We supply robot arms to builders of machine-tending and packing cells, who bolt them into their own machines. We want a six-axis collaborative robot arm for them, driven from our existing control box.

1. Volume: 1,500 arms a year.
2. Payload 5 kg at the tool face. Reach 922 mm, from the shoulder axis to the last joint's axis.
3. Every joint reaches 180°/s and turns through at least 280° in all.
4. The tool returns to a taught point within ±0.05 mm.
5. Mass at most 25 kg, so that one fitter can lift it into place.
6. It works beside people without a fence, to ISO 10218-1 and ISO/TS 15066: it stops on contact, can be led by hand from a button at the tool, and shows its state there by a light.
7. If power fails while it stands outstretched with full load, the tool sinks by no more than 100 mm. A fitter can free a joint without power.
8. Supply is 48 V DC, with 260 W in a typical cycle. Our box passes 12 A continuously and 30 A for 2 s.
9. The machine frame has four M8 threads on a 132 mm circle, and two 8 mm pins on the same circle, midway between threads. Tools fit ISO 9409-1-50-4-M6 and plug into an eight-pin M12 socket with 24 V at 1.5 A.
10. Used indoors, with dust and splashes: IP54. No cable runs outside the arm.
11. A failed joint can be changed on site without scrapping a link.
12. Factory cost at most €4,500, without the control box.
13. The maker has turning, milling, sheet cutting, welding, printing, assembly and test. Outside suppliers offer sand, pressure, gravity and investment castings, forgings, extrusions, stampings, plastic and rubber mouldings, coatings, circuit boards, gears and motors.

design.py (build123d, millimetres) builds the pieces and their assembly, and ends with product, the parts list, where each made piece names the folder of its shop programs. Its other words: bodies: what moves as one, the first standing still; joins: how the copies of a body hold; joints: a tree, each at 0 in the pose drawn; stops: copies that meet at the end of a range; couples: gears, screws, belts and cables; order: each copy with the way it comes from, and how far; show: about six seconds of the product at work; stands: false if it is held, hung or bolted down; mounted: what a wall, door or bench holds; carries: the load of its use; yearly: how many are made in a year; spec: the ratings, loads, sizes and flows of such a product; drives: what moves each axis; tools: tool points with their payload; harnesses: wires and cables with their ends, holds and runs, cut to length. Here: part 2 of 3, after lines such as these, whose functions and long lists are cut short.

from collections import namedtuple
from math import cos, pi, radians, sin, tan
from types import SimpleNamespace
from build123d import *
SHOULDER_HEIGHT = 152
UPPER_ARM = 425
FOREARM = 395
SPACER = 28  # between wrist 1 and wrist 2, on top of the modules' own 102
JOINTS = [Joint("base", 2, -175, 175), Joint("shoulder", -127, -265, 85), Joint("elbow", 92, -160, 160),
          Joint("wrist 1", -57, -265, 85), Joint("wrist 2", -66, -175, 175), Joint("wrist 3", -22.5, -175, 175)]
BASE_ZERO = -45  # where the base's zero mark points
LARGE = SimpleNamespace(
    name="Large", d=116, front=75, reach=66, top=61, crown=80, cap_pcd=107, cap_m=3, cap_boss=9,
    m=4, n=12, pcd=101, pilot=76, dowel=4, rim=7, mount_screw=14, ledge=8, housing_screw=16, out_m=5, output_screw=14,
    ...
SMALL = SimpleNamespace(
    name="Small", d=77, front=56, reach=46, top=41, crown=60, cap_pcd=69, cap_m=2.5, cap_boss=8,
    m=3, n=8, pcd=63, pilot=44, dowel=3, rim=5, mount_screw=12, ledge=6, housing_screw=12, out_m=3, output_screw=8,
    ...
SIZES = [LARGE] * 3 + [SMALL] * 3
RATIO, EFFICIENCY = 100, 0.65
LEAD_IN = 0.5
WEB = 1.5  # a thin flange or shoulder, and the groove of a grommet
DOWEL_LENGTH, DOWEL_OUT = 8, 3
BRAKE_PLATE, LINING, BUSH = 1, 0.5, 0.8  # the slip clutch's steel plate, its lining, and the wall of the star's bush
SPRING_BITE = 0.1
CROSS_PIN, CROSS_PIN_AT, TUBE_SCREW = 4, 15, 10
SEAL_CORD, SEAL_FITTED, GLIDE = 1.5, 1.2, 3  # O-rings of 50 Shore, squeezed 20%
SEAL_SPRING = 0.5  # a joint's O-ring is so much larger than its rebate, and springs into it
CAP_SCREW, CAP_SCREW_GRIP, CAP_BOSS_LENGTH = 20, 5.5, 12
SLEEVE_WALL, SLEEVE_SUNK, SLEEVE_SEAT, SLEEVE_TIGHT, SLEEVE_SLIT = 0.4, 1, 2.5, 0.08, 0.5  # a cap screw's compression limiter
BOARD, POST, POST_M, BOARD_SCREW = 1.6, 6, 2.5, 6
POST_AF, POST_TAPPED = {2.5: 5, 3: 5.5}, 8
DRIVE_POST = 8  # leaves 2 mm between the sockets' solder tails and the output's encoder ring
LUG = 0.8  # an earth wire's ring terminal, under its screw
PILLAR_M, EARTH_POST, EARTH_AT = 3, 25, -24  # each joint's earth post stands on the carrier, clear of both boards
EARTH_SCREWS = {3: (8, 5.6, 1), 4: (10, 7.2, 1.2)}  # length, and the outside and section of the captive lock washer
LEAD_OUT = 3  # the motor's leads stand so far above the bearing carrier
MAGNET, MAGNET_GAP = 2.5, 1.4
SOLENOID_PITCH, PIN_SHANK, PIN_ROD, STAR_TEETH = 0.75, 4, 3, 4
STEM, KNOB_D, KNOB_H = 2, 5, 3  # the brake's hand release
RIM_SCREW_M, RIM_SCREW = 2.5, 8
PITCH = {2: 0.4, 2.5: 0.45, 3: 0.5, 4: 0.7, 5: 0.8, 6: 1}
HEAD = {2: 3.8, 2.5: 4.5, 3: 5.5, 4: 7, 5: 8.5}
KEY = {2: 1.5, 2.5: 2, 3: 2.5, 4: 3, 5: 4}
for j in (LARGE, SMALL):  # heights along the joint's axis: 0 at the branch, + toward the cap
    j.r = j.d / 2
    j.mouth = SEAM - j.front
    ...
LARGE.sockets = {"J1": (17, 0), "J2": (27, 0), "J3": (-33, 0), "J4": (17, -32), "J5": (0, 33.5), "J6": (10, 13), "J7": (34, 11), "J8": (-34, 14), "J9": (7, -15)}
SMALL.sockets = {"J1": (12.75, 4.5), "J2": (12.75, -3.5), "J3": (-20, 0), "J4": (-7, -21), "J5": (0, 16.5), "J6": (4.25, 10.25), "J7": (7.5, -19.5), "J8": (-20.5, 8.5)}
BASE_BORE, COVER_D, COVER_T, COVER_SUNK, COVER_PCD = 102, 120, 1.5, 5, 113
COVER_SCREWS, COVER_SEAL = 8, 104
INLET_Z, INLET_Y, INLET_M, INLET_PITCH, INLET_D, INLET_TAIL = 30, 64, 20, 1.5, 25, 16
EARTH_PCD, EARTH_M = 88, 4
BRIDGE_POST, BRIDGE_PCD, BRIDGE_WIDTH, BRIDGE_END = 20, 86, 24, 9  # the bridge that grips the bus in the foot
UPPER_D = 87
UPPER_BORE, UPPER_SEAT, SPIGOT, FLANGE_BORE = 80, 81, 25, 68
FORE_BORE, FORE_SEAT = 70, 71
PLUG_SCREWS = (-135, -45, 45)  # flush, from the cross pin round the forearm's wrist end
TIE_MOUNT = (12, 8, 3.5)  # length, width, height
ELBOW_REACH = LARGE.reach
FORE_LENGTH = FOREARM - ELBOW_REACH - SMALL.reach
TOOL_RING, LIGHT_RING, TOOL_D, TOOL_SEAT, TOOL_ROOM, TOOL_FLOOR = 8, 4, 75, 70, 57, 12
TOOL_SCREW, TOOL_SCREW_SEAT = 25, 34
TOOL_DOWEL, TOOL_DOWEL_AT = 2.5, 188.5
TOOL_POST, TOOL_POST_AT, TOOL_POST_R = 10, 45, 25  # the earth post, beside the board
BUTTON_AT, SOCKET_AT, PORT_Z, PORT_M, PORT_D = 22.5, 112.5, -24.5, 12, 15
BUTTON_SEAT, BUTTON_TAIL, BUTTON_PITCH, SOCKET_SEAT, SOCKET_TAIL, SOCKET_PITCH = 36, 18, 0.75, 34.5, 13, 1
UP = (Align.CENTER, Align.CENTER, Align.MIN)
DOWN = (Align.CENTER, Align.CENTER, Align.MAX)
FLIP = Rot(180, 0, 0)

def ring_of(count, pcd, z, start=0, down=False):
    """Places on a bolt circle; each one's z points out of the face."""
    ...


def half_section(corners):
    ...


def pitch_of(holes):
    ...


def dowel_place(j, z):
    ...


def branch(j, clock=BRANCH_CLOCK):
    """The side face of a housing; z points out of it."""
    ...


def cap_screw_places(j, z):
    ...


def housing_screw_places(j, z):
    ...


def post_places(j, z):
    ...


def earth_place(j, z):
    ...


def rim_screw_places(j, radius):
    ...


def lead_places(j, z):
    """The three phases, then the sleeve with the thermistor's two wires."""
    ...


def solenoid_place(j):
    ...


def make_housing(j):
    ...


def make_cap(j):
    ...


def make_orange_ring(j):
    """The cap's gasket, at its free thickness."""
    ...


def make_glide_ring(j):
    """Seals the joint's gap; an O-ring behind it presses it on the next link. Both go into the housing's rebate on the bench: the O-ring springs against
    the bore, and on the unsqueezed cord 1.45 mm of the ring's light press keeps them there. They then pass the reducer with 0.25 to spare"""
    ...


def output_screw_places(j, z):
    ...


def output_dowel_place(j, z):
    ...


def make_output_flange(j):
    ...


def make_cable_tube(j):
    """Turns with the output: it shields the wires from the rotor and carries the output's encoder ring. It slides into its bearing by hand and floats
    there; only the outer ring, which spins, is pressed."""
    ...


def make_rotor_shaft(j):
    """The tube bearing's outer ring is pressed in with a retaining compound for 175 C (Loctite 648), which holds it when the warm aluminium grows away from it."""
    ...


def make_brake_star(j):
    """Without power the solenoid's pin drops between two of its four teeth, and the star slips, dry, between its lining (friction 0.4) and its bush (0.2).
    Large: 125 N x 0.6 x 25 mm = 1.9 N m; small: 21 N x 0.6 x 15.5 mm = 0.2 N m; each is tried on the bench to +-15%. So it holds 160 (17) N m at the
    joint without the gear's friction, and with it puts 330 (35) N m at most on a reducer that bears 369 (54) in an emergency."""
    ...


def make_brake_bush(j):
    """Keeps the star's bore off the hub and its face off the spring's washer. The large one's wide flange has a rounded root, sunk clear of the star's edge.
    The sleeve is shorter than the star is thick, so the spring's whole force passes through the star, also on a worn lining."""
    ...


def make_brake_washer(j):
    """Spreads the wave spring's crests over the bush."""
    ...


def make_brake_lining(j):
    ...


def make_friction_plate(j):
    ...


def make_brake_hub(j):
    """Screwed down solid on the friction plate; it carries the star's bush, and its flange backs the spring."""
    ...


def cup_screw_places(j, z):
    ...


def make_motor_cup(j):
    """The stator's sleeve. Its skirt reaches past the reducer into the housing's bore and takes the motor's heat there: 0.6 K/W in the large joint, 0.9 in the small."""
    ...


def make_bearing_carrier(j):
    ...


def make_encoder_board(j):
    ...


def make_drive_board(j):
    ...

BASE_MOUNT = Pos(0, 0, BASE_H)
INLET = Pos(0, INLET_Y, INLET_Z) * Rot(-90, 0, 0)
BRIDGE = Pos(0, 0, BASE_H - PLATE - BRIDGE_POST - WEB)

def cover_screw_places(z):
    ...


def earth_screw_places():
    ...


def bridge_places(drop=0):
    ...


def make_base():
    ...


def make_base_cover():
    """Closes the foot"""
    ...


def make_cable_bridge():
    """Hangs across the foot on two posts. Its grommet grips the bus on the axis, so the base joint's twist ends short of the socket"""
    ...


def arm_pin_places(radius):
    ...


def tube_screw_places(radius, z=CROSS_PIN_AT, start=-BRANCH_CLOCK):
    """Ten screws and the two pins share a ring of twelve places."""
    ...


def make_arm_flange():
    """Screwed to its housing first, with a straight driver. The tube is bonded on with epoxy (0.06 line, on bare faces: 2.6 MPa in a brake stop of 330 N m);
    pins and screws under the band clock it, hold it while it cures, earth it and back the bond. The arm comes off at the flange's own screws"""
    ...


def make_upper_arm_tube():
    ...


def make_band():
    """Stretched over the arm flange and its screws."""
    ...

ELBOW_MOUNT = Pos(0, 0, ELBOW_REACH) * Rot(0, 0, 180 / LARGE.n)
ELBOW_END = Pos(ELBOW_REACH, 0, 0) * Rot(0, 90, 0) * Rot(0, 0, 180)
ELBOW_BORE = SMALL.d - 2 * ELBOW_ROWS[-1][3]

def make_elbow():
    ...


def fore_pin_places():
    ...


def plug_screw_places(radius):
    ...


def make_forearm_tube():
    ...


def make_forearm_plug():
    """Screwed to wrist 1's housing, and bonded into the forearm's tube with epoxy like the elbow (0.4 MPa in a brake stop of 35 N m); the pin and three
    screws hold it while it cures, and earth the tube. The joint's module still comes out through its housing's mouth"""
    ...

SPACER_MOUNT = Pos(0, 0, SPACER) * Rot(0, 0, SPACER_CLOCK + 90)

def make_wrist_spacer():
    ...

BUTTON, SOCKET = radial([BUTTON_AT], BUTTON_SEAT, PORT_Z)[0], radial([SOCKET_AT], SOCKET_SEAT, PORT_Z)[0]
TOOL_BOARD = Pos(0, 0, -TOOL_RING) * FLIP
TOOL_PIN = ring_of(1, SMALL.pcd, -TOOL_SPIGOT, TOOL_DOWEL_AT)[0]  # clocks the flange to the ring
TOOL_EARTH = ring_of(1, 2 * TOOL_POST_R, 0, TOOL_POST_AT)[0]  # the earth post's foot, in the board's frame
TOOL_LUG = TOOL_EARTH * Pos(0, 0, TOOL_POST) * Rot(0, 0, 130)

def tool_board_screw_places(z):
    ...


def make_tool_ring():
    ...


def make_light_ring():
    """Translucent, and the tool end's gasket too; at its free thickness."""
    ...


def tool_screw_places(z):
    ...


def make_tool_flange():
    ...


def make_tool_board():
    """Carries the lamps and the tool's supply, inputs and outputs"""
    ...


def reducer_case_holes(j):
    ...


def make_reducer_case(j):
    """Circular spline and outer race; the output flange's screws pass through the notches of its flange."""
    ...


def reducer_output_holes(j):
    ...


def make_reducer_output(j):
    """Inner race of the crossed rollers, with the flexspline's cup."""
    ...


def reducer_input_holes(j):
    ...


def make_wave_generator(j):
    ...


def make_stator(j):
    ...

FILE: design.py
def make_windings(j):
    inner, outer, top = j.air_d / 2 + 1.3, j.stator / 2 - j.bare_rim, j.iron + j.stack
    with BuildPart() as windings:
        for root, end in ((j.iron, j.iron - j.winding), (top, top + j.winding)):
            revolve(half_section([(inner, root), (outer, root), (outer, end, 1), (inner, end, 1)]))
        with Locations(lead_places(j, top + 1)):
            Cylinder(j.lead / 2, j.deck + LEAD_OUT - top - 1, align=UP)
    return windings.part


def make_rotor(j):
    outer = j.air_d / 2 - 0.6
    with BuildPart() as rotor:
        with BuildSketch(Plane.XY.offset(j.iron - 2)):
            Circle(outer)
            Circle(j.rotor_bore / 2, mode=Mode.SUBTRACT)
            with PolarLocations(outer, 20):
                Rectangle(outer - j.rotor_bore / 2, 0.5, mode=Mode.SUBTRACT)
        extrude(amount=j.stack + 4)
        chamfer(rotor.edges().filter_by(GeomType.CIRCLE).group_by(SortBy.RADIUS)[0], 0.3)
    return rotor.part


def make_bearing_ring(size, outer):
    bore, d, width = size
    split_r = (bore + 0.32 * (d - bore)) / 2
    seat, race = (d / 2, split_r + 0.05) if outer else (bore / 2, split_r)
    with BuildPart() as ring:
        balls = [(race, 0.7 * width), (race - 0.4, 0.65 * width), (race - 0.4, 0.35 * width), (race, 0.3 * width)]
        revolve(half_section([(race, 0), (seat, 0, 0.3), (seat, width, 0.3), (race, width), *balls]))
    return ring.part


def make_wave_spring(sizes, waves):
    """As fitted; its crests are drawn a little into the faces that it presses on."""
    outer, inner, thick, high, _ = sizes  # the last is its free height
    wave = (high - thick) / 2
    turns = [2 * pi * k / (12 * waves) for k in range(12 * waves)]
    rims = [Edge.make_spline([(d / 2 * cos(a), d / 2 * sin(a), wave + (wave + SPRING_BITE) * cos(waves * a)) for a in turns], periodic=True) for d in (inner, outer)]
    with BuildPart() as spring:
        extrude(Face.make_surface_from_curves(*rims), amount=thick, dir=(0, 0, 1))
    return spring.part


def make_encoder_ring(j, bore):
    with BuildPart() as ring:
        revolve(half_section([(bore / 2, 0, 0.15), (j.encoder_d / 2, 0), (j.encoder_d / 2, MAGNET), (bore / 2, MAGNET)]))
    return ring.part


def make_solenoid(j):
    """Its 58 ohm coil takes the full 48 V (40 W) for 30 ms to pull in, while the drive eases the star off the pin, and is then pulsed at 15% (0.9 W).
    That gives 1300 (770) ampere-turns: 7 (1.5) N on a 90 degree cone at full stroke, against a spring of 3.5 (0.7) N.
    The large can stands on a neck, above the encoder rings."""
    nose, guide, room, stem = j.star_z + j.star + 0.8 - j.deck, j.pin / 2 + 0.03, j.plunger[0] / 2 + 0.03, STEM / 2 + 0.1
    r, neck, low, pole = j.can[0] / 2, j.neck[0] / 2, j.plunger_z - j.stroke, j.plunger_z + j.plunger[1]
    step = [(neck, j.neck[1]), (r, j.neck[1], LEAD_IN)] if j.neck[1] else []
    with BuildPart() as solenoid:
        revolve(half_section([(guide, nose), (j.solenoid_m / 2, nose, LEAD_IN), (j.solenoid_m / 2, 0), (neck, 0), *step, (r, j.can_top, LEAD_IN),
                              (stem, j.can_top), (stem, pole), (room, pole), (room, low), (guide, low)]))
        with Locations((r, 0, j.can_top), (-r, 0, j.can_top)):  # spanner flats
            Box(1, j.can[0], 8, mode=Mode.SUBTRACT)
    return solenoid.part


def make_brake_pin(j):
    """The solenoid's plunger, drawn in: the brake is open. With the cap off, a pull on the knob frees the joint without power.
    At 3000 rpm a gap of the star is open for 3.8 (3.9) ms, and the spring drives the pin through the star's thickness in 3.4 (3.0) ms.
    The large star then strikes with about 4 kN, 1.8 mm from the guide: 590 MPa in the hardened pin."""
    tip, r, core, pole, knob = j.star_z + j.star + 0.5 - j.deck, j.pin / 2, j.plunger[0] / 2, j.plunger_z + j.plunger[1], j.knob_top - KNOB_H
    rod = [(PIN_ROD / 2, PIN_SHANK), (PIN_ROD / 2, j.plunger_z)] if j.neck[1] else []
    with BuildPart() as pin:
        revolve(half_section([(0, tip), (r, tip, 0.3), (r, PIN_SHANK), *rod, (core, j.plunger_z), (core, pole), (STEM / 2, pole), (STEM / 2, knob),
                              (KNOB_D / 2, knob, 0.3), (KNOB_D / 2, j.knob_top, LEAD_IN), (0, j.knob_top)]))
    return pin.part


def make_cap_sleeve(j):
    """Pressed into the cap. It stands in the housing, locates the cap, sets the orange ring's squeeze and takes the screw's whole pull
    (730 N, 165 MPa). The plastic bears only the ring's push, under the head's rim: 14 MPa."""
    bore, r, length = j.sleeve / 2 - SLEEVE_WALL, j.sleeve / 2, j.cap_seat - j.top + SLEEVE_SUNK
    with BuildPart() as sleeve:
        revolve(half_section([(bore, -length), (r, -length, 0.1), (r, 0, 0.1), (bore, 0)]))
        with Locations((-r, 0)):
            Box(r, SLEEVE_SLIT, length, align=DOWN, mode=Mode.SUBTRACT)
    return sleeve.part


def make_o_ring(bore):
    with BuildPart() as ring:
        Torus((bore + SEAL_CORD) / 2, SEAL_CORD / 2)
    return ring.part


def make_grommet(j):
    """Slit: it is put round the wires and pressed into the board once their plugs have passed."""
    bore, groove, lip = j.bundle / 2, j.tube_bore / 2, j.tube_bore / 2 + 1
    with BuildPart() as grommet:
        revolve(half_section([(bore, -WEB - 1.5, 0.6), (lip, -WEB - 1.5, 0.6), (lip, -WEB), (groove, -WEB), (groove, 0), (lip, 0), (lip, 1.5, 0.6), (bore, 1.5, 0.6)]))
        with Locations((-lip, 0)):
            Box(2 * lip, 0.1, 10, mode=Mode.SUBTRACT)
    return grommet.part


def make_tie_mount():
    """The wires lie along x on its bridge; its adhesive pad takes the curve of the bore."""
    length, width, height = TIE_MOUNT
    with BuildPart() as mount:
        Box(length, width, height, align=UP)
        with BuildSketch(Plane.YZ):
            with Locations((0, ELBOW_BORE / 2)):
                Circle(ELBOW_BORE / 2)
        extrude(amount=length, both=True, mode=Mode.INTERSECT)
        with Locations((0, 0, height / 2)):
            Box(length / 3, width, height - 2, mode=Mode.SUBTRACT)
    return mount.part


def make_standoff(m, length):
    with BuildPart() as standoff:
        with BuildSketch():
            RegularPolygon(POST_AF[m] / 2, 6, major_radius=False, rotation=30)
        extrude(amount=length)
        Cylinder(m / 2, POST, align=DOWN)
        with Locations((0, 0, length)):
            Hole(m / 2, min(length - 1, POST_TAPPED))
    return standoff.part


def make_screw(m, length, sunk=False):
    with BuildPart() as screw:
        head = [(m / 2, -0.62 * m), (1.12 * m, 0), (0, 0)] if sunk else [(m / 2, 0), (HEAD[m] / 2, 0), (HEAD[m] / 2, m, m / 10), (0, m)]
        revolve(half_section([(0, -length), (m / 2, -length, m / 10), *head]))
        with BuildSketch(Plane.XY.offset(head[-1][1])):
            RegularPolygon((KEY[m] - 0.5 * sunk) / 2, 6, major_radius=False)
        extrude(amount=-m / 2, mode=Mode.SUBTRACT)
    return screw.part


def make_earth_screw(m):
    """Its lock washer is captive, so that none can drop into a joint; it is drawn pressed flat on the terminal."""
    length, d, section = EARTH_SCREWS[m]
    with BuildPart() as screw:
        Cylinder(d / 2, section, align=UP)
        with Locations(Location((-d / 2, 0, section / 2), (30, 0, 0))):
            Box(d - m - 0.4, 0.2, 4 * section, mode=Mode.SUBTRACT)
        add(Pos(0, 0, section) * make_screw(m, length))
    return screw.part


def make_dowel(d):
    with BuildPart() as dowel:
        Cylinder(d / 2, DOWEL_LENGTH, align=UP)
        chamfer(dowel.edges().filter_by(GeomType.CIRCLE), d / 10)
    return dowel.part


def make_base_socket():
    with BuildPart() as socket:  # M23 circular connector
        revolve(half_section([(0, -INLET_TAIL), (INLET_M / 2, -INLET_TAIL, 1), (INLET_M / 2, 0), (INLET_D / 2, 0), (INLET_D / 2, 9, LEAD_IN), (11.5, 9), (11.5, 19, LEAD_IN),
                              (9.5, 19), (9.5, 6), (0, 6)]))
        for d, start in ((2, 0), (1, 45)):  # four power pins and four signal pins
            with Locations(ring_of(4, 11, 6, start)):
                Cylinder(d / 2, 9, align=UP)
    return socket.part


def make_tool_socket():
    with BuildPart() as socket:  # M12 A-coded, eight contacts, IEC 61076-2-101
        revolve(half_section([(0, -SOCKET_TAIL), (PORT_M / 2, -SOCKET_TAIL, LEAD_IN), (PORT_M / 2, 0), (7.25, 0), (7.25, 4.5, 0.3), (5.5, 4.5), (5.5, -4),
                              (4.2, -4), (4.2, 4), (0, 4)]))
        with Locations(*ring_of(7, 5.5, 4), Pos(0, 0, 4)):
            Hole(0.5, 7)
    return socket.part


def make_button_body():
    with BuildPart() as body:
        revolve(half_section([(0, -BUTTON_TAIL), (5, -BUTTON_TAIL), (5, -12), (PORT_M / 2, -12), (PORT_M / 2, 0), (7, 0), (7, 1.5, 0.8), (4.55, 1.5),
                              (4.55, -0.5), (5.1, -0.5), (5.1, -3), (0, -3)]))
    return body.part


def make_button():
    with BuildPart() as button:
        revolve(half_section([(0, -1.5), (5, -1.5), (5, -0.5), (4.5, -0.5), (4.5, 1.8, 0.3), (0, 1.8)]))
    return button.part


# ---------------------------------------------------------------- where everything stands
Q = [joint.angle for joint in JOINTS]
J1 = Pos(0, 0, SHOULDER_HEIGHT) * Rot(0, 0, BASE_ZERO + 90 + Q[0])
J2 = J1 * branch(LARGE, -90 + Q[1]) * Pos(0, 0, LARGE.front)
J3 = J2 * Pos(UPPER_ARM, 0, 0) * Rot(0, 0, 180)
ELBOW = J3 * Rot(0, 0, 180 + Q[2]) * Pos(0, 0, -LARGE.front - ELBOW_REACH)
J4 = ELBOW * Pos(FOREARM, 0, 0) * Rot(0, 180, 0)
J5 = J4 * Rot(0, 0, 90 - Q[3]) * Pos(0, 0, -SMALL.front - SPACER) * branch(SMALL, 0).inverse()
J6 = J5 * Rot(0, 0, 180 - Q[4]) * Pos(0, 0, -SMALL.front) * branch(SMALL, 0).inverse()
TOOL = J6 * Rot(0, 0, 90 - BUTTON_AT - Q[5]) * Pos(0, 0, -SMALL.front)  # at 0 the ring's mark, over the button, meets the housing's
FRAMES = [J1, J2, J3, J4, J5, J6]
MOUNTS = [BASE_MOUNT, J1 * branch(LARGE), ELBOW * ELBOW_MOUNT, J5 * branch(SMALL) * SPACER_MOUNT, J6 * branch(SMALL), TOOL]  # what each output is screwed to
OUTPUTS = [mount * Pos(0, 0, j.front) for mount, j in zip(MOUNTS, SIZES)]
ARM_ENDS = [J2 * branch(LARGE), J3 * branch(LARGE)]
WRIST_ENDS = [J4 * branch(SMALL), J5 * branch(SMALL)]
TIE_MOUNTS = [*(frame * Pos(LARGE.reach + 4, 0, FLANGE_BORE / 2) * FLIP for frame in (J2, J3)),
              ELBOW * Pos(ELBOW_REACH + CROSS_PIN_AT, 0, -ELBOW_BORE / 2 - 0.5), ELBOW * Pos(ELBOW_REACH + FORE_LENGTH - 2 * SPIGOT, 0, -FORE_BORE / 2)]
LINKS = ["foot", "shoulder link", "upper arm", "forearm", "wrist link 1", "wrist link 2", "tool end"]
CASE_LINK, OUTPUT_LINK = [1, 2, 2, 3, 4, 5], [0, 1, 3, 4, 5, 6]


def module_layout(j):
    """Each piece of a joint: what it moves with, and the places of its copies."""
    here, at = [Pos()], lambda z: [Pos(0, 0, z)]
    return {
        "housing": ("case", here), "cap": ("case", here), "orange ring": ("case", here), "glide ring": ("case", here),
        "O-ring": ("case", at(GLIDE + SEAL_FITTED / 2 - j.front)),
        "reducer case": ("case", here), "motor cup": ("case", here), "stator": ("case", here), "windings": ("case", here), "bearing carrier": ("case", here),
        "rotor bearing outer": ("case", at(j.carrier_z)), "wave spring": ("case", at(j.carrier_z + j.bearing[2])),
        "brake solenoid": ("case", [solenoid_place(j)]), "brake pin": ("pin", [solenoid_place(j)]),
        "encoder board": ("case", at(j.encoder_z)), "drive board": ("case", at(j.drive_z)), "board grommet": ("case", at(j.drive_z + (BOARD + WEB) / 2)),
        "standoff": ("case", post_places(j, j.deck)), "drive standoff": ("case", post_places(j, j.encoder_z + BOARD)),
        "board screw": ("case", post_places(j, j.drive_z + BOARD)),
        "cap screw": ("case", cap_screw_places(j, j.cap_seat)), "cap sleeve": ("case", cap_screw_places(j, j.cap_seat)),
        "earth post": ("case", [earth_place(j, j.deck)]), "earth screw": ("case", [earth_place(j, j.deck + EARTH_POST + 2 * LUG)]),
        "housing screw": ("case", housing_screw_places(j, j.seat + j.ledge)), "cup screw": ("case", cup_screw_places(j, j.back + j.cup_floor)),
        "carrier screw": ("case", rim_screw_places(j, j.cup_d / 2)),
        "wave generator": ("rotor", here), "rotor shaft": ("rotor", here), "rotor": ("rotor", here), "brake star": ("star", at(j.star_z)),
        "friction plate": ("rotor", at(j.plate_z)), "brake lining": ("rotor", at(j.star_z - LINING)), "brake bush": ("rotor", at(j.star_z)),
        "brake washer": ("rotor", at(j.spring_z - j.washer)), "brake spring": ("rotor", at(j.spring_z)), "brake hub": ("rotor", here),
        "rotor bearing inner": ("rotor", at(j.carrier_z)), "tube bearing outer": ("rotor", at(j.input)), "motor encoder ring": ("rotor", at(j.motor_ring_z)),
        "shaft screw": ("rotor", ring_of(6, j.in_pcd, j.shaft_seat)),
        "flexspline": ("output", here), "output flange": ("output", here), "cable tube": ("output", here), "tube bearing inner": ("output", at(j.input)),
        "output encoder ring": ("output", at(j.output_ring_z)), "output dowel": ("output", [output_dowel_place(j, j.face + DOWEL_OUT)]),
        "output screw": ("output", output_screw_places(j, j.output_seat)), "mount screw": ("output", ring_of(j.n, j.pcd, j.rim - j.front)),
        "dowel": ("output", [dowel_place(j, DOWEL_OUT - DOWEL_LENGTH - j.front)])}


LAYOUT = {j.name: module_layout(j) for j in (LARGE, SMALL)}


def fitted(j, piece, part):
    """The copies of a piece in the three joints of its size."""
    moves_with, places = LAYOUT[j.name][piece]
    frames = OUTPUTS if moves_with == "output" else FRAMES
    return [frame * place * part for frame, size in zip(frames, SIZES) if size is j for place in places]


if __name__ == "__main__":
    arm_flange, band, cross_pin, earth_screw = make_arm_flange(), make_band(), make_dowel(CROSS_PIN), make_earth_screw(EARTH_M)
    tube_screw, plug_screw = make_screw(LARGE.m, TUBE_SCREW, sunk=True), make_screw(SMALL.m, TUBE_SCREW, sunk=True)
    arm_screw, wrist_screw = make_screw(LARGE.m, LARGE.mount_screw), make_screw(SMALL.m, SMALL.mount_screw)
    cover_screw, tool_screw, tool_board_screw = make_screw(3, 6), make_screw(SMALL.m, TOOL_SCREW), make_screw(2, 6)
    sunk, tie_mount = Pos(0, 0, -DOWEL_LENGTH - 0.05), make_tie_mount()
    assembly = Compound(children=[
        Pos() * make_base(),  # Base-1
        Pos(0, 0, COVER_SUNK - COVER_T) * make_base_cover(),  # Base cover-1
        Pos(0, 0, COVER_SUNK + SEAL_FITTED / 2) * make_o_ring(COVER_SEAL),  # Cover seal-1
        *[place * cover_screw for place in cover_screw_places(COVER_SUNK - COVER_T)],  # Cover screw
        INLET * make_base_socket(),  # Base socket-1
        *[place * Pos(0, 0, LUG) * earth_screw for place in earth_screw_places()],  # Earth screw
        *[place * make_standoff(PILLAR_M, BRIDGE_POST) for place in bridge_places()],  # Bridge post
        BRIDGE * make_cable_bridge(),  # Cable bridge-1
        *[place * cover_screw for place in bridge_places(BRIDGE_POST + WEB)],  # Bridge screw
        BRIDGE * Pos(0, 0, WEB) * make_grommet(LARGE),  # Bridge grommet-1
        *[end * arm_flange for end in ARM_ENDS],  # Arm flange
        J2 * branch(LARGE, 0) * Pos(0, 0, LARGE.rim) * make_upper_arm_tube(),  # Upper arm tube-1
        *[end * band for end in ARM_ENDS],  # Band
        *[end * place * arm_screw for end in ARM_ENDS for place in ring_of(LARGE.n, LARGE.pcd, LARGE.rim)],  # Arm screw
        *[end * dowel_place(LARGE, DOWEL_OUT - DOWEL_LENGTH) * make_dowel(LARGE.dowel) for end in ARM_ENDS],  # Arm dowel
        *[end * place * sunk * cross_pin for end in ARM_ENDS for place in arm_pin_places(UPPER_D / 2)],  # Cross pin
        *[ELBOW * ELBOW_END * place * sunk * cross_pin for place in fore_pin_places()],  # Cross pin
        *[end * place * tube_screw for end in ARM_ENDS for place in tube_screw_places(UPPER_D / 2)],  # Tube screw
        *[WRIST_ENDS[0] * place * plug_screw for place in plug_screw_places(SMALL.r)],  # Forearm screw
        *[place * tie_mount for place in TIE_MOUNTS],  # Tie mount
        ELBOW * make_elbow(),  # Elbow-1
        ELBOW * ELBOW_END * make_forearm_tube(),  # Forearm tube-1
        WRIST_ENDS[0] * make_forearm_plug(),  # Forearm plug-1
        WRIST_ENDS[1] * make_wrist_spacer(),  # Wrist spacer-1
        *[end * place * wrist_screw for end in WRIST_ENDS for place in ring_of(SMALL.n, SMALL.pcd, SMALL.rim)],  # Wrist screw
        *[end * dowel_place(SMALL, DOWEL_OUT - DOWEL_LENGTH) * make_dowel(SMALL.dowel) for end in WRIST_ENDS],  # Wrist dowel
        TOOL * make_tool_ring(),  # Tool ring-1
        TOOL * make_light_ring(),  # Light ring-1
        TOOL * make_tool_flange(),  # Tool flange-1
        TOOL * TOOL_BOARD * make_tool_board(),  # Tool board-1
        *[TOOL * place * tool_board_screw for place in tool_board_screw_places(-TOOL_RING - BOARD)],  # Tool board screw
        TOOL * TOOL_BOARD * Pos(0, 0, (BOARD + WEB) / 2) * make_grommet(SMALL),  # Tool board grommet-1
        TOOL * TOOL_BOARD * TOOL_EARTH * make_standoff(PILLAR_M, TOOL_POST),  # Tool earth post-1
        TOOL * TOOL_BOARD * TOOL_LUG * Pos(0, 0, LUG) * make_earth_screw(PILLAR_M),  # Tool earth screw-1
        TOOL * TOOL_PIN * Pos(0, 0, -DOWEL_OUT) * make_dowel(TOOL_DOWEL),  # Tool dowel-1
        *[TOOL * place * tool_screw for place in tool_screw_places(-TOOL_SCREW_SEAT)],  # Tool screw
        TOOL * BUTTON * make_button_body(),  # Button body-1
        TOOL * BUTTON * make_button(),  # Button-1
        TOOL * SOCKET * make_tool_socket(),  # Tool socket-1
        *fitted(LARGE, "housing", make_housing(LARGE)),  # Large housing
        *fitted(LARGE, "cap", make_cap(LARGE)),  # Large cap
        *fitted(LARGE, "orange ring", make_orange_ring(LARGE)),  # Large orange ring
        *fitted(LARGE, "glide ring", make_glide_ring(LARGE)),  # Large glide ring
        *fitted(LARGE, "O-ring", make_o_ring(LARGE.seal_bore + SEAL_SPRING)),  # Large O-ring
        *fitted(LARGE, "output flange", make_output_flange(LARGE)),  # Large output flange
        *fitted(LARGE, "cable tube", make_cable_tube(LARGE)),  # Large cable tube
        *fitted(LARGE, "reducer case", make_reducer_case(LARGE)),  # Large reducer case
        *fitted(LARGE, "flexspline", make_reducer_output(LARGE)),  # Large flexspline
        *fitted(LARGE, "wave generator", make_wave_generator(LARGE)),  # Large wave generator
        *fitted(LARGE, "motor cup", make_motor_cup(LARGE)),  # Large motor cup
        *fitted(LARGE, "stator", make_stator(LARGE)),  # Large stator
        *fitted(LARGE, "windings", make_windings(LARGE)),  # Large windings
        *fitted(LARGE, "rotor", make_rotor(LARGE)),  # Large rotor
        *fitted(LARGE, "rotor shaft", make_rotor_shaft(LARGE)),  # Large rotor shaft
        *fitted(LARGE, "rotor bearing inner", make_bearing_ring(LARGE.bearing, False)),  # Large rotor bearing inner
        *fitted(LARGE, "rotor bearing outer", make_bearing_ring(LARGE.bearing, True)),  # Large rotor bearing outer
        *fitted(LARGE, "tube bearing inner", make_bearing_ring(LARGE.steady, False)),  # Large tube bearing inner
        *fitted(LARGE, "tube bearing outer", make_bearing_ring(LARGE.steady, True)),  # Large tube bearing outer
        *fitted(LARGE, "wave spring", make_wave_spring(LARGE.wave, 3)),  # Large wave spring
        *fitted(LARGE, "bearing carrier", make_bearing_carrier(LARGE)),  # Large bearing carrier
        *fitted(LARGE, "brake star", make_brake_star(LARGE)),  # Large brake star
        *fitted(LARGE, "friction plate", make_friction_plate(LARGE)),  # Large friction plate
        *fitted(LARGE, "brake lining", make_brake_lining(LARGE)),  # Large brake lining
        *fitted(LARGE, "brake bush", make_brake_bush(LARGE)),  # Large brake bush
        *fitted(LARGE, "brake washer", make_brake_washer(LARGE)),  # Large brake washer
        *fitted(LARGE, "brake spring", make_wave_spring(LARGE.clutch, 4)),  # Large brake spring
        *fitted(LARGE, "brake hub", make_brake_hub(LARGE)),  # Large brake hub
        *fitted(LARGE, "brake solenoid", make_solenoid(LARGE)),  # Large brake solenoid
        *fitted(LARGE, "brake pin", make_brake_pin(LARGE)),  # Large brake pin
        *fitted(LARGE, "motor encoder ring", make_encoder_ring(LARGE, LARGE.motor_ring_bore)),  # Large motor encoder ring
        *fitted(LARGE, "output encoder ring", make_encoder_ring(LARGE, LARGE.output_ring_bore)),  # Large output encoder ring
        *fitted(LARGE, "encoder board", make_encoder_board(LARGE)),  # Large encoder board
        *fitted(LARGE, "drive board", make_drive_board(LARGE)),  # Large drive board
        *fitted(LARGE, "board grommet", make_grommet(LARGE)),  # Large board grommet
        *fitted(LARGE, "standoff", make_standoff(POST_M, POST)),  # Large standoff
        *fitted(LARGE, "drive standoff", make_standoff(POST_M, DRIVE_POST)),  # Large drive standoff
        *fitted(LARGE, "dowel", make_dowel(LARGE.dowel)),  # Large dowel
        *fitted(LARGE, "mount screw", make_screw(LARGE.m, LARGE.mount_screw)),  # Large mount screw
        *fitted(LARGE, "output screw", make_screw(LARGE.out_m, LARGE.output_screw)),  # Large output screw
        *fitted(LARGE, "housing screw", make_screw(LARGE.m, LARGE.housing_screw)),  # Large housing screw
        *fitted(LARGE, "cup screw", make_screw(LARGE.cup_m, LARGE.cup_screw, LARGE.cup_sunk)),  # Large cup screw
        *fitted(LARGE, "shaft screw", make_screw(LARGE.in_m, LARGE.in_screw)),  # Large shaft screw
        *fitted(LARGE, "carrier screw", make_screw(RIM_SCREW_M, RIM_SCREW, sunk=True)),  # Large carrier screw
        *fitted(LARGE, "board screw", make_screw(POST_M, BOARD_SCREW)),  # Large board screw
        *fitted(LARGE, "cap screw", make_screw(LARGE.cap_m, CAP_SCREW)),  # Large cap screw
        *fitted(LARGE, "cap sleeve", make_cap_sleeve(LARGE)),  # Large cap sleeve
        *fitted(LARGE, "output dowel", make_dowel(LARGE.dowel)),  # Large output dowel
        *fitted(LARGE, "earth post", make_standoff(PILLAR_M, EARTH_POST)),  # Large earth post
        *fitted(LARGE, "earth screw", make_earth_screw(PILLAR_M)),  # Large earth screw
        *fitted(SMALL, "housing", make_housing(SMALL)),  # Small housing
        *fitted(SMALL, "cap", make_cap(SMALL)),  # Small cap
        *fitted(SMALL, "orange ring", make_orange_ring(SMALL)),  # Small orange ring
        *fitted(SMALL, "glide ring", make_glide_ring(SMALL)),  # Small glide ring
        *fitted(SMALL, "O-ring", make_o_ring(SMALL.seal_bore + SEAL_SPRING)),  # Small O-ring
        *fitted(SMALL, "output flange", make_output_flange(SMALL)),  # Small output flange
        *fitted(SMALL, "cable tube", make_cable_tube(SMALL)),  # Small cable tube
        *fitted(SMALL, "reducer case", make_reducer_case(SMALL)),  # Small reducer case
        *fitted(SMALL, "flexspline", make_reducer_output(SMALL)),  # Small flexspline
        *fitted(SMALL, "wave generator", make_wave_generator(SMALL)),  # Small wave generator
        *fitted(SMALL, "motor cup", make_motor_cup(SMALL)),  # Small motor cup
        *fitted(SMALL, "stator", make_stator(SMALL)),  # Small stator
        *fitted(SMALL, "windings", make_windings(SMALL)),  # Small windings
        *fitted(SMALL, "rotor", make_rotor(SMALL)),  # Small rotor
        *fitted(SMALL, "rotor shaft", make_rotor_shaft(SMALL)),  # Small rotor shaft
        *fitted(SMALL, "rotor bearing inner", make_bearing_ring(SMALL.bearing, False)),  # Small rotor bearing inner
        *fitted(SMALL, "rotor bearing outer", make_bearing_ring(SMALL.bearing, True)),  # Small rotor bearing outer
        *fitted(SMALL, "tube bearing inner", make_bearing_ring(SMALL.steady, False)),  # Small tube bearing inner
        *fitted(SMALL, "tube bearing outer", make_bearing_ring(SMALL.steady, True)),  # Small tube bearing outer
        *fitted(SMALL, "wave spring", make_wave_spring(SMALL.wave, 3)),  # Small wave spring
        *fitted(SMALL, "bearing carrier", make_bearing_carrier(SMALL)),  # Small bearing carrier
        *fitted(SMALL, "brake star", make_brake_star(SMALL)),  # Small brake star
        *fitted(SMALL, "friction plate", make_friction_plate(SMALL)),  # Small friction plate
        *fitted(SMALL, "brake lining", make_brake_lining(SMALL)),  # Small brake lining
        *fitted(SMALL, "brake bush", make_brake_bush(SMALL)),  # Small brake bush
        *fitted(SMALL, "brake washer", make_brake_washer(SMALL)),  # Small brake washer
        *fitted(SMALL, "brake spring", make_wave_spring(SMALL.clutch, 4)),  # Small brake spring
        *fitted(SMALL, "brake hub", make_brake_hub(SMALL)),  # Small brake hub

        *fitted(SMALL, "brake solenoid", make_solenoid(SMALL)),  # Small brake solenoid
        *fitted(SMALL, "brake pin", make_brake_pin(SMALL)),  # Small brake pin
        *fitted(SMALL, "motor encoder ring", make_encoder_ring(SMALL, SMALL.motor_ring_bore)),  # Small motor encoder ring
        *fitted(SMALL, "output encoder ring", make_encoder_ring(SMALL, SMALL.output_ring_bore)),  # Small output encoder ring
        *fitted(SMALL, "encoder board", make_encoder_board(SMALL)),  # Small encoder board
        *fitted(SMALL, "drive board", make_drive_board(SMALL)),  # Small drive board
        *fitted(SMALL, "board grommet", make_grommet(SMALL)),  # Small board grommet
        *fitted(SMALL, "standoff", make_standoff(POST_M, POST)),  # Small standoff
        *fitted(SMALL, "drive standoff", make_standoff(POST_M, DRIVE_POST)),  # Small drive standoff
        *fitted(SMALL, "dowel", make_dowel(SMALL.dowel)),  # Small dowel
        *fitted(SMALL, "mount screw", make_screw(SMALL.m, SMALL.mount_screw)),  # Small mount screw
        *fitted(SMALL, "output screw", make_screw(SMALL.out_m, SMALL.output_screw)),  # Small output screw
        *fitted(SMALL, "housing screw", make_screw(SMALL.m, SMALL.housing_screw)),  # Small housing screw
        *fitted(SMALL, "cup screw", make_screw(SMALL.cup_m, SMALL.cup_screw, SMALL.cup_sunk)),  # Small cup screw
        *fitted(SMALL, "shaft screw", make_screw(SMALL.in_m, SMALL.in_screw)),  # Small shaft screw
        *fitted(SMALL, "carrier screw", make_screw(RIM_SCREW_M, RIM_SCREW, sunk=True)),  # Small carrier screw
        *fitted(SMALL, "board screw", make_screw(POST_M, BOARD_SCREW)),  # Small board screw
        *fitted(SMALL, "cap screw", make_screw(SMALL.cap_m, CAP_SCREW)),  # Small cap screw
        *fitted(SMALL, "cap sleeve", make_cap_sleeve(SMALL)),  # Small cap sleeve
        *fitted(SMALL, "output dowel", make_dowel(SMALL.dowel)),  # Small output dowel
        *fitted(SMALL, "earth post", make_standoff(PILLAR_M, EARTH_POST)),  # Small earth post
        *fitted(SMALL, "earth screw", make_earth_screw(PILLAR_M)),  # Small earth screw
    ])


# ---------------------------------------------------------------- the product
def named(k, *pieces):
    """The names of these pieces' copies in joint k."""
    j, names = SIZES[k], []
    for piece in pieces:
        count = len(LAYOUT[j.name][piece][1])
        names += numbered(f"{j.name} {piece}", count, k % 3 * count)
    return names


def numbered(piece, count, skip=0):
    return [f"{piece}-{skip + n + 1}" for n in range(count)]


def point(frame, x=0, y=0, z=0):
    return [round(v, 4) for v in (frame * Pos(x, y, z)).position]


def way(frame, x=0, y=0, z=1):
    return [round(v, 7) for v in (frame * Pos(x, y, z)).position - frame.position]


def made(name, material, finish, **more):
    return {name: {"folder": name.lower().replace(" ", "_"), "material": material, "finish": finish, **more}}


def bought(name, sold_as, material, finish, grams, **more):
    return {name: {"bought": sold_as, "material": material, "finish": finish, "grams": grams, **more}}


def thread(d, pitch, top, bottom, male=True, at=Pos()):
    return {"male": male, "d": d, "pitch": pitch, "from": point(at, z=top), "to": point(at, z=bottom)}


def tapped(groups):
    return [thread(holes.d, pitch_of(holes), 0, -holes.depth, False, place) for holes in groups for place in holes.places]


def standoff(name, m, length, grams):
    return bought(name, f"male-female hexagon standoff M{m} x {length} + {POST}, {POST_AF[m]} across flats, brass, nickel plated", "brass", "nickel", grams,
                  threads=[thread(m, PITCH[m], 0, -POST), thread(m, PITCH[m], length, max(1, length - POST_TAPPED), False)])


def washer_screw(name, m, grams):
    length, _, section = EARTH_SCREWS[m]
    return bought(name, f"socket head SEMS screw M{m} x {length} with captive spring lock washer", "zinc steel", "zinc steel", grams,
                  threads=[thread(m, PITCH[m], 0, section - length)])


def grommet(name, j):
    return bought(name, f"slit rubber grommet for a {j.tube_bore} mm hole, {j.tube_bore} x {j.bundle}, {WEB} mm panel", "rubber", "black rubber", 0.9 if j is LARGE else 0.4)


WHITE, BARE, WROUGHT, STAINLESS, ACETAL = "#f2f2f0 paint", "aluminium", "aluminium 6061-T6", "stainless steel 304", "acetal (POM)"
CAST = "aluminium A356"  # solution treated and aged to T6 before it is machined


def module_pieces(j, gear_grams, motor_grams, bearings, ring_grams, spring_grams, brake_grams, lining_grams):
    n = j.name
    # To order: each reducer's flange is turned down, tapped and notched (30 MPa at the roots of its lugs under the bearing's full tilting moment), its back
    # is tapped and its output reamed for a dowel. The large one has the high-torque gear set of its size (204 N m repeated peak).
    # The small one has the stock gear set and output bearing in a case that is 11 mm shorter at the input
    # The large motor's stack lies midway between the stock 13 and 23 (1.4 and 2.4 N m). The stock 13 takes 9.2 A for 2400 rpm; wound for 3000 rpm,
    # any stack gives 1.4 / 9.2 x 2400 / 3000 = 0.122 N m an ampere
    gear = f"strain wave reducer with crossed roller bearing, hollow unit {j.gear} to order, notched flange {j.gear_d}, {RATIO} to 1, {j.gear_rated} N m, bore {j.hollow}"
    motor = f"frameless torque motor {j.stator} x {j.stack}, bore {j.rotor_bore}, 48 V, {j.motor_torque} N m, wound for {j.motor_rpm} rpm, {j.motor_amps} A, with 10k thermistor"
    brake = (f"brake solenoid 48 V, holds on 0.9 W, 58 ohm, {j.can[0]} x {j.can[1]}, nose M{j.solenoid_m}, pin {j.pin} extended by a {j.pin_newtons[0]} N spring, "
             f"pulls {j.pin_newtons[1]} N at its stroke of {j.stroke} on a 30 ms pulse, with pull knob")
    lining = f"friction lining ring {j.clutch[0]} x {j.clutch[1]} x {LINING}, resin-bonded, runs dry, friction 0.4"
    magnet = f"magnetic encoder ring, nonius tracks of {j.pole_pairs} and {j.pole_pairs - 1} pole pairs, " + "{} x {} x {}"
    spring = "wave spring washer {} x {} x {}, fitted {} high, free {} high, {} N"
    screws = {"board": (POST_M, BOARD_SCREW), "cap": (j.cap_m, CAP_SCREW), "housing": (j.m, j.housing_screw),
              "shaft": (j.in_m, j.in_screw), "output": (j.out_m, j.output_screw), "mount": (j.m, j.mount_screw)}
    sleeve = f"split compression limiter for M{j.cap_m}, {j.sleeve} x {SLEEVE_WALL} x {j.cap_seat - j.top + SLEEVE_SUNK}"
    return {
        **made(f"{n} housing", CAST, WHITE), **made(f"{n} cap", "PC-ABS", "#f2f2f0 plastic"), **made(f"{n} orange ring", "silicone", "#ea4a14 plastic"),
        **made(f"{n} glide ring", "PTFE", "grey plastic"), **made(f"{n} output flange", "aluminium 7075-T6", BARE), **made(f"{n} cable tube", WROUGHT, BARE),
        **made(f"{n} rotor shaft", "aluminium 7075-T6", BARE), **made(f"{n} brake star", "alloy steel 42CrMo4", "blackened steel"),
        **made(f"{n} friction plate", STAINLESS, "stainless steel"), **made(f"{n} brake hub", "aluminium 7075-T6", BARE),
        **made(f"{n} brake bush", ACETAL, "white plastic"), **made(f"{n} brake washer", STAINLESS, "stainless steel"),
        **bought(f"{n} brake lining", lining, "phenolic laminate", "#5a4632 plastic", lining_grams),
        **made(f"{n} motor cup", WROUGHT, BARE), **made(f"{n} bearing carrier", WROUGHT, BARE),
        **made(f"{n} encoder board", "FR4", "green"), **made(f"{n} drive board", "FR4", "green"),
        **bought(f"{n} reducer case", gear, "alloy steel", "grey steel", gear_grams[0], threads=tapped(reducer_case_holes(j))),
        **bought(f"{n} flexspline", gear, "bearing steel", "bright steel", gear_grams[1], threads=tapped(reducer_output_holes(j))),
        **bought(f"{n} wave generator", gear, "alloy steel", "bright steel", gear_grams[2], threads=tapped(reducer_input_holes(j))),
        **bought(f"{n} stator", motor, "laminated silicon steel", "steel", motor_grams[0]),
        **bought(f"{n} windings", motor, "copper, potted", "copper", motor_grams[1]),
        **bought(f"{n} rotor", motor, "steel ring with neodymium magnets", "nickel", motor_grams[2]),
        **{f"{n} {which} bearing {ring}": entry for which, rings in zip(("rotor", "tube"), bearings) for ring, entry in zip(("inner", "outer"), rings)},
        **bought(f"{n} wave spring", spring.format(*j.wave, 40), "spring steel", "bright steel", spring_grams[0], flexible=True),
        **bought(f"{n} brake spring", spring.format(*j.clutch, j.clutch_newtons), "spring steel", "bright steel", spring_grams[1], flexible=True),
        **bought(f"{n} brake solenoid", brake, "steel", "zinc steel", brake_grams[0], threads=[thread(j.solenoid_m, SOLENOID_PITCH, 0, -j.carrier - j.carrier_rim)]),
        **bought(f"{n} brake pin", brake, "hardened steel", "bright steel", brake_grams[1]),
        **bought(f"{n} motor encoder ring", magnet.format(j.motor_ring_bore, j.encoder_d, MAGNET), "ferrite on steel", "blackened steel", ring_grams),
        **bought(f"{n} output encoder ring", magnet.format(j.output_ring_bore, j.encoder_d, MAGNET), "ferrite on steel", "blackened steel", ring_grams),
        **grommet(f"{n} board grommet", j), **bought(f"{n} cap sleeve", sleeve, "stainless steel", "stainless steel", 0.5),
        **standoff(f"{n} standoff", POST_M, POST, 1.1), **standoff(f"{n} drive standoff", POST_M, DRIVE_POST, 1.4),
        **standoff(f"{n} earth post", PILLAR_M, EARTH_POST, 5.4), **washer_screw(f"{n} earth screw", PILLAR_M, 1),
        f"{n} O-ring": {"bought": f"ORING {j.seal_bore + SEAL_SPRING:g}x{SEAL_CORD}"},
        **{f"{n} {dowel}": {"bought": f"ISO2338 {j.dowel}x{DOWEL_LENGTH}"} for dowel in ("dowel", "output dowel")},
        f"{n} carrier screw": {"bought": f"ISO10642 M{RIM_SCREW_M}x{RIM_SCREW}"},
        f"{n} cup screw": {"bought": f"{'ISO10642' if j.cup_sunk else 'ISO4762'} M{j.cup_m}x{j.cup_screw}", "finish": "blackened steel"},
        **{f"{n} {use} screw": {"bought": f"ISO4762 M{m}x{length}", "finish": "blackened steel"} for use, (m, length) in screws.items()}}


pieces = {
    **made("Base", CAST, BARE), **made("Base cover", "aluminium 5052-H32", BARE), **made("Arm flange", WROUGHT, BARE), **made("Upper arm tube", WROUGHT, WHITE),
    **made("Band", "silicone", "#8e9092 plastic"), **made("Elbow", CAST, WHITE), **made("Forearm tube", WROUGHT, WHITE), **made("Forearm plug", WROUGHT, BARE),
    **made("Wrist spacer", WROUGHT, WHITE), **made("Tool ring", WROUGHT, BARE), **made("Light ring", "silicone", "#dfe5e8 plastic"), **made("Tool flange", WROUGHT, BARE),
    **made("Tool board", "FR4", "green"), **made("Cable bridge", "aluminium 5052-H32", BARE),
    **standoff("Bridge post", PILLAR_M, BRIDGE_POST, 4.3), **grommet("Bridge grommet", LARGE), **grommet("Tool board grommet", SMALL),
    **standoff("Tool earth post", PILLAR_M, TOOL_POST, 2.1), **washer_screw("Tool earth screw", PILLAR_M, 1), **washer_screw("Earth screw", EARTH_M, 2.2),
    **bought("Base socket", "M23 panel connector with leads, 8 pins (3 + PE and 4 signal), 250 V, 20 A, IP67, M20 x 1.5", "brass, nickel plated", "nickel", 55,
             threads=[thread(INLET_M, INLET_PITCH, 0, -INLET_TAIL)]),
    **bought("Tool socket", "M12 panel socket with leads, 8 pins, 30 V, 2 A, IP67", "brass, nickel plated", "blackened steel", 12,
             threads=[thread(PORT_M, SOCKET_PITCH, 0, -SOCKET_TAIL)]),
    **bought("Button body", "panel push button 12 mm with leads, momentary, 2 A", "stainless steel 304", "blackened steel", 5, threads=[thread(PORT_M, BUTTON_PITCH, 0, -12)]),
    **bought("Button", "panel push button 12 mm with leads, momentary, 2 A", "stainless steel 304", "stainless steel", 0.8),
    **bought("Tie mount", "self-adhesive cable tie mount {} x {} x {}".format(*TIE_MOUNT), "PA6", "white plastic", 0.3),
    "Tube screw": {"bought": f"ISO10642 M{LARGE.m}x{TUBE_SCREW}"}, "Forearm screw": {"bought": f"ISO10642 M{SMALL.m}x{TUBE_SCREW}", "finish": WHITE},
    "Tool dowel": {"bought": f"ISO2338 {TOOL_DOWEL}x{DOWEL_LENGTH}"},
    "Cover screw": {"bought": "ISO4762 M3x6"}, "Bridge screw": {"bought": "ISO4762 M3x6"}, "Tool board screw": {"bought": "ISO4762 M2x6"},
    "Arm screw": {"bought": f"ISO4762 M{LARGE.m}x{LARGE.mount_screw}"}, "Wrist screw": {"bought": f"ISO4762 M{SMALL.m}x{SMALL.mount_screw}"},
    "Tool screw": {"bought": f"ISO4762 M{SMALL.m}x{TOOL_SCREW}", "finish": "blackened steel"}, "Cross pin": {"bought": f"ISO2338 {CROSS_PIN}x{DOWEL_LENGTH}"},
    "Arm dowel": {"bought": f"ISO2338 {LARGE.dowel}x{DOWEL_LENGTH}"}, "Wrist dowel": {"bought": f"ISO2338 {SMALL.dowel}x{DOWEL_LENGTH}"},
    "Cover seal": {"bought": f"ORING {COVER_SEAL}x{SEAL_CORD}"},
    **module_pieces(LARGE, (1250, 420, 200), (227, 170, 156), ([{"bought": "BEARING 6805"}] * 2, [{"bought": "BEARING 6803"}] * 2), 28, (0.9, 3), (55, 9.9), 0.9),
    **module_pieces(SMALL, (340, 142, 60), (40, 44, 33), ([{"bought": "BEARING 6802"}] * 2, [
        {"bought": "ball bearing 6701, 12 x 18 x 4", "material": "bearing steel", "finish": "bright steel", "grams": grams} for grams in (1, 2.1)]), 7, (0.3, 0.4), (9, 2.6), 0.2)}

TUBE_SCREWS, forearm_screws = len(tube_screw_places(0)), numbered("Forearm screw", len(PLUG_SCREWS))
bodies = {link: [] for link in LINKS}
bodies["upper arm"] += ["Upper arm tube-1", *numbered("Arm flange", 2), *numbered("Band", 2), *numbered("Arm screw", 2 * LARGE.n), *numbered("Arm dowel", 2),
                        *numbered("Cross pin", 4), *numbered("Tube screw", 2 * TUBE_SCREWS), *numbered("Tie mount", 2)]
bodies["forearm"] += ["Elbow-1", "Forearm tube-1", "Forearm plug-1", *forearm_screws, "Wrist dowel-1", *numbered("Tie mount", 2, 2), *numbered("Cross pin", 2, 4),
                      *numbered("Wrist screw", SMALL.n)]
bodies["wrist link 1"] += ["Wrist spacer-1", "Wrist dowel-2", *numbered("Wrist screw", SMALL.n, SMALL.n)]
bodies["tool end"] += ["Tool ring-1", "Light ring-1", "Tool flange-1", "Tool board-1", "Button body-1", "Tool socket-1", "Tool dowel-1",
                       "Tool board grommet-1", "Tool earth post-1", "Tool earth screw-1",
                       *numbered("Tool board screw", 4), *numbered("Tool screw", SMALL.n)]
joins = [*[[end, "Forearm tube-1", "glue"] for end in ("Elbow-1", "Forearm plug-1")], *[[end, "Upper arm tube-1", "glue"] for end in numbered("Arm flange", 2)],
         ["Tool dowel-1", "Tool ring-1", "press"],
         *[[mount, host, "glue"] for mount, host in zip(numbered("Tie mount", 4), ("Arm flange-1", "Arm flange-2", "Elbow-1", "Forearm tube-1"))],
         *[[pin, "Upper arm tube-1", "press"] for pin in numbered("Cross pin", 4)], *[[pin, "Forearm tube-1", "press"] for pin in numbered("Cross pin", 2, 4)],
         *[[f"Band-{n}", f"Arm flange-{n}", "press"] for n in (1, 2)],  # stretched on, and held by their own tension
         *[[f"Arm dowel-{n}", f"Large housing-{n + 1}", "press"] for n in (1, 2)], *[[f"Wrist dowel-{n}", f"Small housing-{n}", "press"] for n in (1, 2)]]
HOSTS = ["Base-1", "Large housing-1", "Elbow-1", "Wrist spacer-1", "Small housing-3", "Tool ring-1"]
axes, inner_joints, couples, drives, stops = [], [], [], [], []
for k, (joint, j, frame) in enumerate(zip(JOINTS, SIZES, FRAMES)):
    body_of = {"case": LINKS[CASE_LINK[k]], "output": LINKS[OUTPUT_LINK[k]], "rotor": f"{joint.name} rotor", "star": f"{joint.name} brake star",
               "pin": f"{joint.name} brake"}
    for piece, (moves_with, _) in LAYOUT[j.name].items():
        bodies.setdefault(body_of[moves_with], []).extend(named(k, piece))
    joins += [[*named(k, a, b), how] for a, b, how in (
        ("stator", "motor cup", "glue"), ("rotor", "rotor shaft", "glue"), ("motor encoder ring", "rotor shaft", "glue"), ("output encoder ring", "cable tube", "glue"),
        ("cable tube", "output flange", "glue"), ("rotor bearing inner", "rotor shaft", "press"), ("tube bearing outer", "rotor shaft", "press"),
        ("output dowel", "output flange", "press"), ("brake lining", "friction plate", "glue"))]
    joins += [[*named(k, "dowel"), HOSTS[k], "press"], *([sleeve, *named(k, "cap"), "press"] for sleeve in named(k, "cap sleeve"))]
    axis = way(frame, z=1 if j is LARGE else -1)
    axes.append({"name": joint.name, "type": "hinge", "on": LINKS[k], "moves": LINKS[k + 1], "at": point(frame), "axis": axis,
                 "range": [joint.low - joint.angle, joint.high - joint.angle]})
    inner_joints += [
        {"name": body_of["rotor"], "type": "hinge", "on": body_of["case"], "moves": body_of["rotor"], "at": point(frame), "axis": axis},
        {"name": body_of["star"], "type": "hinge", "on": body_of["rotor"], "moves": body_of["star"], "at": point(frame, z=j.star_z), "axis": axis,
         "holds_by": named(k, "brake lining", "brake star")},
        {"name": body_of["pin"], "type": "slide", "on": body_of["case"], "moves": body_of["pin"], "at": point(frame * solenoid_place(j)), "axis": way(frame, z=-1),
         "range": [0, j.stroke], "holds_by": named(k, "brake solenoid", "brake pin")}]
    stops += [{"joint": body_of["pin"], "at": end, "between": named(k, "brake pin", "brake solenoid")} for end in (0, j.stroke)]
    couples.append({"follows": body_of["rotor"], "drive": joint.name, "ratio": RATIO if CASE_LINK[k] > OUTPUT_LINK[k] else -RATIO,
                    "between": named(k, "wave generator", "flexspline"), "unit": True})
    # With 5 kg in its worst pose the shoulder bears 111 of its rated 115 N m: lifting takes 1.7 of the motor's 1.9 N m, and the reducer may average 140.
    drives.append({"joint": joint.name, "by": named(k, "stator", "rotor"), "rated": j.rated, "peak": j.peak, "speed": 180, "brake": True})
bodies["button"] = ["Button-1"]
inner_joints.append({"name": "guiding button", "type": "slide", "on": "tool end", "moves": "button", "at": point(TOOL * BUTTON), "axis": way(TOOL * BUTTON, z=-1),
                     "range": [0, 1.5], "holds_by": ["Button body-1", "Button-1"]})  # its own spring returns it and it keeps no setting


def put(copies, frame, travel):
    """A step of the order: the copies come in along the frame's z; a negative travel is from below."""
    return {"put": [copies] if isinstance(copies, str) else copies, "from": way(frame, z=1 if travel > 0 else -1), "travel": abs(travel)}


def group(name, first, *steps):
    return {"group": name, "steps": [{"put": first}, *steps]}


def build_module(k):
    """Reducer, motor, brake, encoders and drive go together on the bench. The reducer stands on a stepped mandrel under its wave generator's open end:
    that is the anvil for the rotor's bearing, which covers the shaft's screws and so follows them. The output's dowel is pressed into the bare flange."""
    j, frame, name = SIZES[k], FRAMES[k], JOINTS[k].name
    step = lambda travel, *which: put(named(k, *which), frame, travel)
    return group(
        f"{name} module", named(k, "wave generator", "flexspline", "reducer case"),
        step(20, "motor cup"), step(60, "cup screw"), step(60, "stator", "windings"),
        group(f"{name} shaft", named(k, "rotor shaft"), step(60, "rotor"), step(-20, "tube bearing inner", "tube bearing outer")), put(f"@{name} shaft", frame, 70),
        group(f"{name} plate", named(k, "friction plate"), step(10, "brake lining")), put(f"@{name} plate", frame, 40),
        group(f"{name} brake", named(k, "brake hub"), *[step(-15, f"brake {piece}") for piece in ("spring", "washer", "bush", "star")]),
        put(f"@{name} brake", frame, 40), step(70, "shaft screw"),
        step(40, "rotor bearing inner", "rotor bearing outer"), step(30, "wave spring"), step(40, "bearing carrier"),
        *[put(screw, frame * place, 20) for screw, place in zip(named(k, "carrier screw"), rim_screw_places(j, 0))],
        step(30, "motor encoder ring"),
        group(f"{name} output", named(k, "output flange"), step(15, "output dowel"), step(20, "cable tube")), put(f"@{name} output", frame, -130),
        step(-25, "output screw"), step(30, "earth post"), step(30, "standoff"), step(30, "encoder board"), step(30, "drive standoff"), step(20, "output encoder ring"),
        step(45, "brake solenoid", "brake pin"), step(40, "drive board"), step(30, "board screw"), step(15, "board grommet"))


def mount_module(k):
    """The module's output flange is screwed down through the notches of the reducer's flange."""
    frame = FRAMES[k]
    return [put(named(k, "dowel"), frame, 15), build_module(k), put(f"@{JOINTS[k].name} module", frame, 30), put(named(k, "mount screw"), frame, 160)]


def prepare_housing(k, *more):
    """The seal goes into the housing on the bench, in sight."""
    return group(f"{JOINTS[k].name} housing", named(k, "housing"), put(named(k, "O-ring"), FRAMES[k], -15), put(named(k, "glide ring"), FRAMES[k], -15), *more)


def house_module(k):
    return put(named(k, "housing screw"), FRAMES[k], 130)


def screw_flange(n):
    end = ARM_ENDS[n]
    return [put(f"Arm dowel-{n + 1}", end, 15), put(f"Arm flange-{n + 1}", end, 20), put(numbered("Arm screw", LARGE.n, n * LARGE.n), end, 45),
            put(f"Tie mount-{n + 1}", TIE_MOUNTS[n], 15)]


def from_around(copies, frame, places):
    return [put(copy, frame * place, 25) for copy, place in zip(copies, places)]


def screw_tube(n):
    return from_around(numbered("Cross pin", 2, 2 * n) + numbered("Tube screw", TUBE_SCREWS, n * TUBE_SCREWS), ARM_ENDS[n], arm_pin_places(0) + tube_screw_places(0))


def close_joint(k):
    step, cap = lambda piece: put(named(k, piece), FRAMES[k], 40), f"{JOINTS[k].name} cap"
    return [step("earth screw"), step("orange ring"), group(cap, named(k, "cap"), put(named(k, "cap sleeve"), FRAMES[k], -20)),
            put(f"@{cap}", FRAMES[k], 40), step("cap screw")]


# Screws in metal go in with thread locker, M4 at 2.8 N m (3.9 kN) and M3 at 1.2 N m (2.2 kN): that is 170 MPa at most under a head, which the T6
#   castings bear, and a large joint's 101 circle then holds 350 N m at a friction of 0.15
# The output screws draw 7075 onto steel threads, M5 at 8 N m (8.9 kN, 270 MPa under the head) and M3 at 1.6 N m (2.9 kN): these faces hold 495 and
#   59 N m against a brake stop's 330 and 35, and a dowel clocks each
# Cap screws have a nylon patch and take no locker, which cracks PC-ABS: M3 at 0.4 N m and M2.5 at 0.3 N m, on their sleeves
# Board screws and their standoffs take 0.3 N m (M2 0.15). Earth posts and screws go in dry, on bare metal, M3 at 0.6 N m and M4 at 1.2
order = [
    {"put": ["Base-1"]}, put("Base socket-1", INLET, 40),
    *mount_module(0), prepare_housing(0), put("@base housing", J1, 170), house_module(0),
    *[put(numbered(piece, 2), J1, -90) for piece in ("Earth screw", "Bridge post")],
    put("Cable bridge-1", J1, -70), put(numbered("Bridge screw", 2), J1, -70), put("Bridge grommet-1", J1, -15),
    *mount_module(1), prepare_housing(1, *screw_flange(0)), put("@shoulder housing", J2, 170), house_module(1),
    put("Upper arm tube-1", ARM_ENDS[0], 40), *screw_tube(0),
    prepare_housing(2, *screw_flange(1)), put("@elbow housing", ARM_ENDS[1], -40), *screw_tube(1),
    {"put": numbered("Band", 2), "in_place": "threaded"},  # stretched onto the tube's middle before it goes on, and slid home now
    group("elbow", ["Elbow-1"], put("Tie mount-3", TIE_MOUNTS[2], 15), *mount_module(2)), put("@elbow", J3, -170), house_module(2),
    put("Forearm tube-1", ELBOW * ELBOW_END, 40), put("Tie mount-4", ELBOW * ELBOW_END, 70),
    prepare_housing(3, put("Wrist dowel-1", WRIST_ENDS[0], 15), put("Forearm plug-1", WRIST_ENDS[0], 20), put(numbered("Wrist screw", SMALL.n), WRIST_ENDS[0], 40)),
    put("@wrist 1 housing", WRIST_ENDS[0], -40), put(numbered("Cross pin", 2, 4), ELBOW, 15), *from_around(forearm_screws, WRIST_ENDS[0], plug_screw_places(0)),
    prepare_housing(4, put("Wrist dowel-2", WRIST_ENDS[1], 15), put("Wrist spacer-1", WRIST_ENDS[1], 20),
                    put(numbered("Wrist screw", SMALL.n, SMALL.n), WRIST_ENDS[1], 45), *mount_module(3)), put("@wrist 2 housing", J4, -130), house_module(3),
    prepare_housing(5, *mount_module(4)), put("@wrist 3 housing", J5, -130), house_module(4),
    group("wrist 3", ["Tool ring-1"], put("Tool dowel-1", TOOL, -15), *mount_module(5)), put("@wrist 3", J6, -130), house_module(5),
    put("Tool earth post-1", TOOL, -30), put("Tool board-1", TOOL, -30), put(numbered("Tool board screw", 4), TOOL, -30),
    *[put(f"{piece}-1", TOOL, -30) for piece in ("Tool board grommet", "Tool earth screw", "Light ring")],
    group("tool flange", ["Tool flange-1"], put(["Button body-1", "Button-1"], TOOL * BUTTON, 30), put("Tool socket-1", TOOL * SOCKET, 30)),
    put("@tool flange", TOOL, -40), put(numbered("Tool screw", SMALL.n), TOOL, -45),
    *[step for k in range(6) for step in close_joint(k)],
    put("Cover seal-1", J1, -20), put("Base cover-1", J1, -20), put(numbered("Cover screw", COVER_SCREWS), J1, -20)]


# ---------------------------------------------------------------- wiring
# +48V_BUS: from the control box through the base socket, 5.4 A in a typical cycle. The box's breaker passes 12 A without end and 30 A for 2 s, the
#   longest move at full speed, and its planner shares that among the axes (a large joint takes 12.5 A at rated torque and full speed, 17 A at its peak).
#   It runs past the three large boards unfused, J1 to J2: XT30 plugs (15 A, 30 A peak) and AWG16 in PTFE (15.6 A).
# +48V_WRIST: from the elbow board's slow 5 A fuse (J9) past the three small boards to the tool board: Nano-Fit plugs (6 A) and AWG20 all the way.
#   Three wrist joints at rated torque and full speed and the tool's full load take 4.8 A.
# +48V: each board's own branch, behind its fuse: 15 A in the large joints, 4 A in the small, 1.25 A at the tool.
#   The control box takes up braking energy from 52 V. A drive that is cut off from it shorts its motor at 56 V; its suppressor holds 63 V until then.
# BRAKE_FEED and TORQUE_ON: the two stop lines, 48 V each, from the box's two safety relays (fused at 1 A, ahead of the rail's contactor), past all six
#   boards from J6 to J7. Neither touches a drive's link, so no moving or falling joint can hold them up. BRAKE_FEED alone feeds the solenoids (through a slow
#   0.25 A fuse each, as +48V_BRAKE): 0.12 A in all to hold, and 0.83 A for 30 ms as they pull in one after another. TORQUE_ON alone enables the gate
#   drivers, and closes a second switch in each coil's return. Opening either line drops every pin, whatever a microcontroller does.
#   The emergency stop is on the control box's button box: the motors brake, then both lines and the rail open. At each start the box opens the
#   lines in turn, and each drive reads back its gate driver and its coil's low end.
# +5V (encoders) and +3V3 (logic): a 0.6 A converter and a regulator on each drive board and on the tool board.
# +24V: a converter on the tool board. +24V_TOOL: 1.5 A to the tool socket, behind an electronic fuse that limits at 1.7 A and latches off.
# Each motor hangs on its drive board's three-phase bridge (J3) and its thermistor on an analogue input (J8), each brake solenoid on its two low-side
#   switches (J4), both encoders on its SPI port (J5). CAN passes from J6 to J7. The guiding button and the tool socket hang on the tool board (J3, J2).
# PE goes from the base socket to the foot, and from there across every joint to each module's earth post and to the tool ring's. On a post the two
#   terminals lie face to face under a lock washer, so the way to the tool passes no laminate and no thread.
# Each bus section is made and tested with its plugs, which pass every bore. CAN is a twisted pair; the other fine-stranded wires lie beside it. They are
#   gripped on both sides of each joint and well clear of it, so that 100 to 275 mm of loose wire twists, and tied with the joint in the middle of its range.
FREE_LENGTH = {
    "Large motor": 60, "Large brake": 22, "Large encoders": 23, "Large thermistor": 45,
    "Small motor": 55, "Small brake": 33, "Small encoders": 23, "Small thermistor": 37,
    "Large axis": (43, 35, 42), "Large branch": (44, 35, 60), "Small axis": (35, 36, 34), "Small branch": (36, 39, 60),  # supply, signals, earth
    "forearm axis": (49, 35, 42), "forearm branch": (37, 40, 65), "tool board": (34, 33, 42),
    "foot": 162, "inlet": 60, "earth": 75, "bond": 65, "shoulder": 190, "arm end": 38, "upper arm": 295, "elbow": 275, "forearm": 225, "forearm end": 88,
    "wrist 1": 170, "wrist 2": 140, "tool": 101, "tool socket": 54, "button": 52}
ARM_WIRE, FOREARM_WIRE, WRIST_WIRE, STOP_WIRE = "AWG16 PTFE flex", "AWG20 silicone", "AWG20 PTFE flex", "AWG26 PTFE flex"
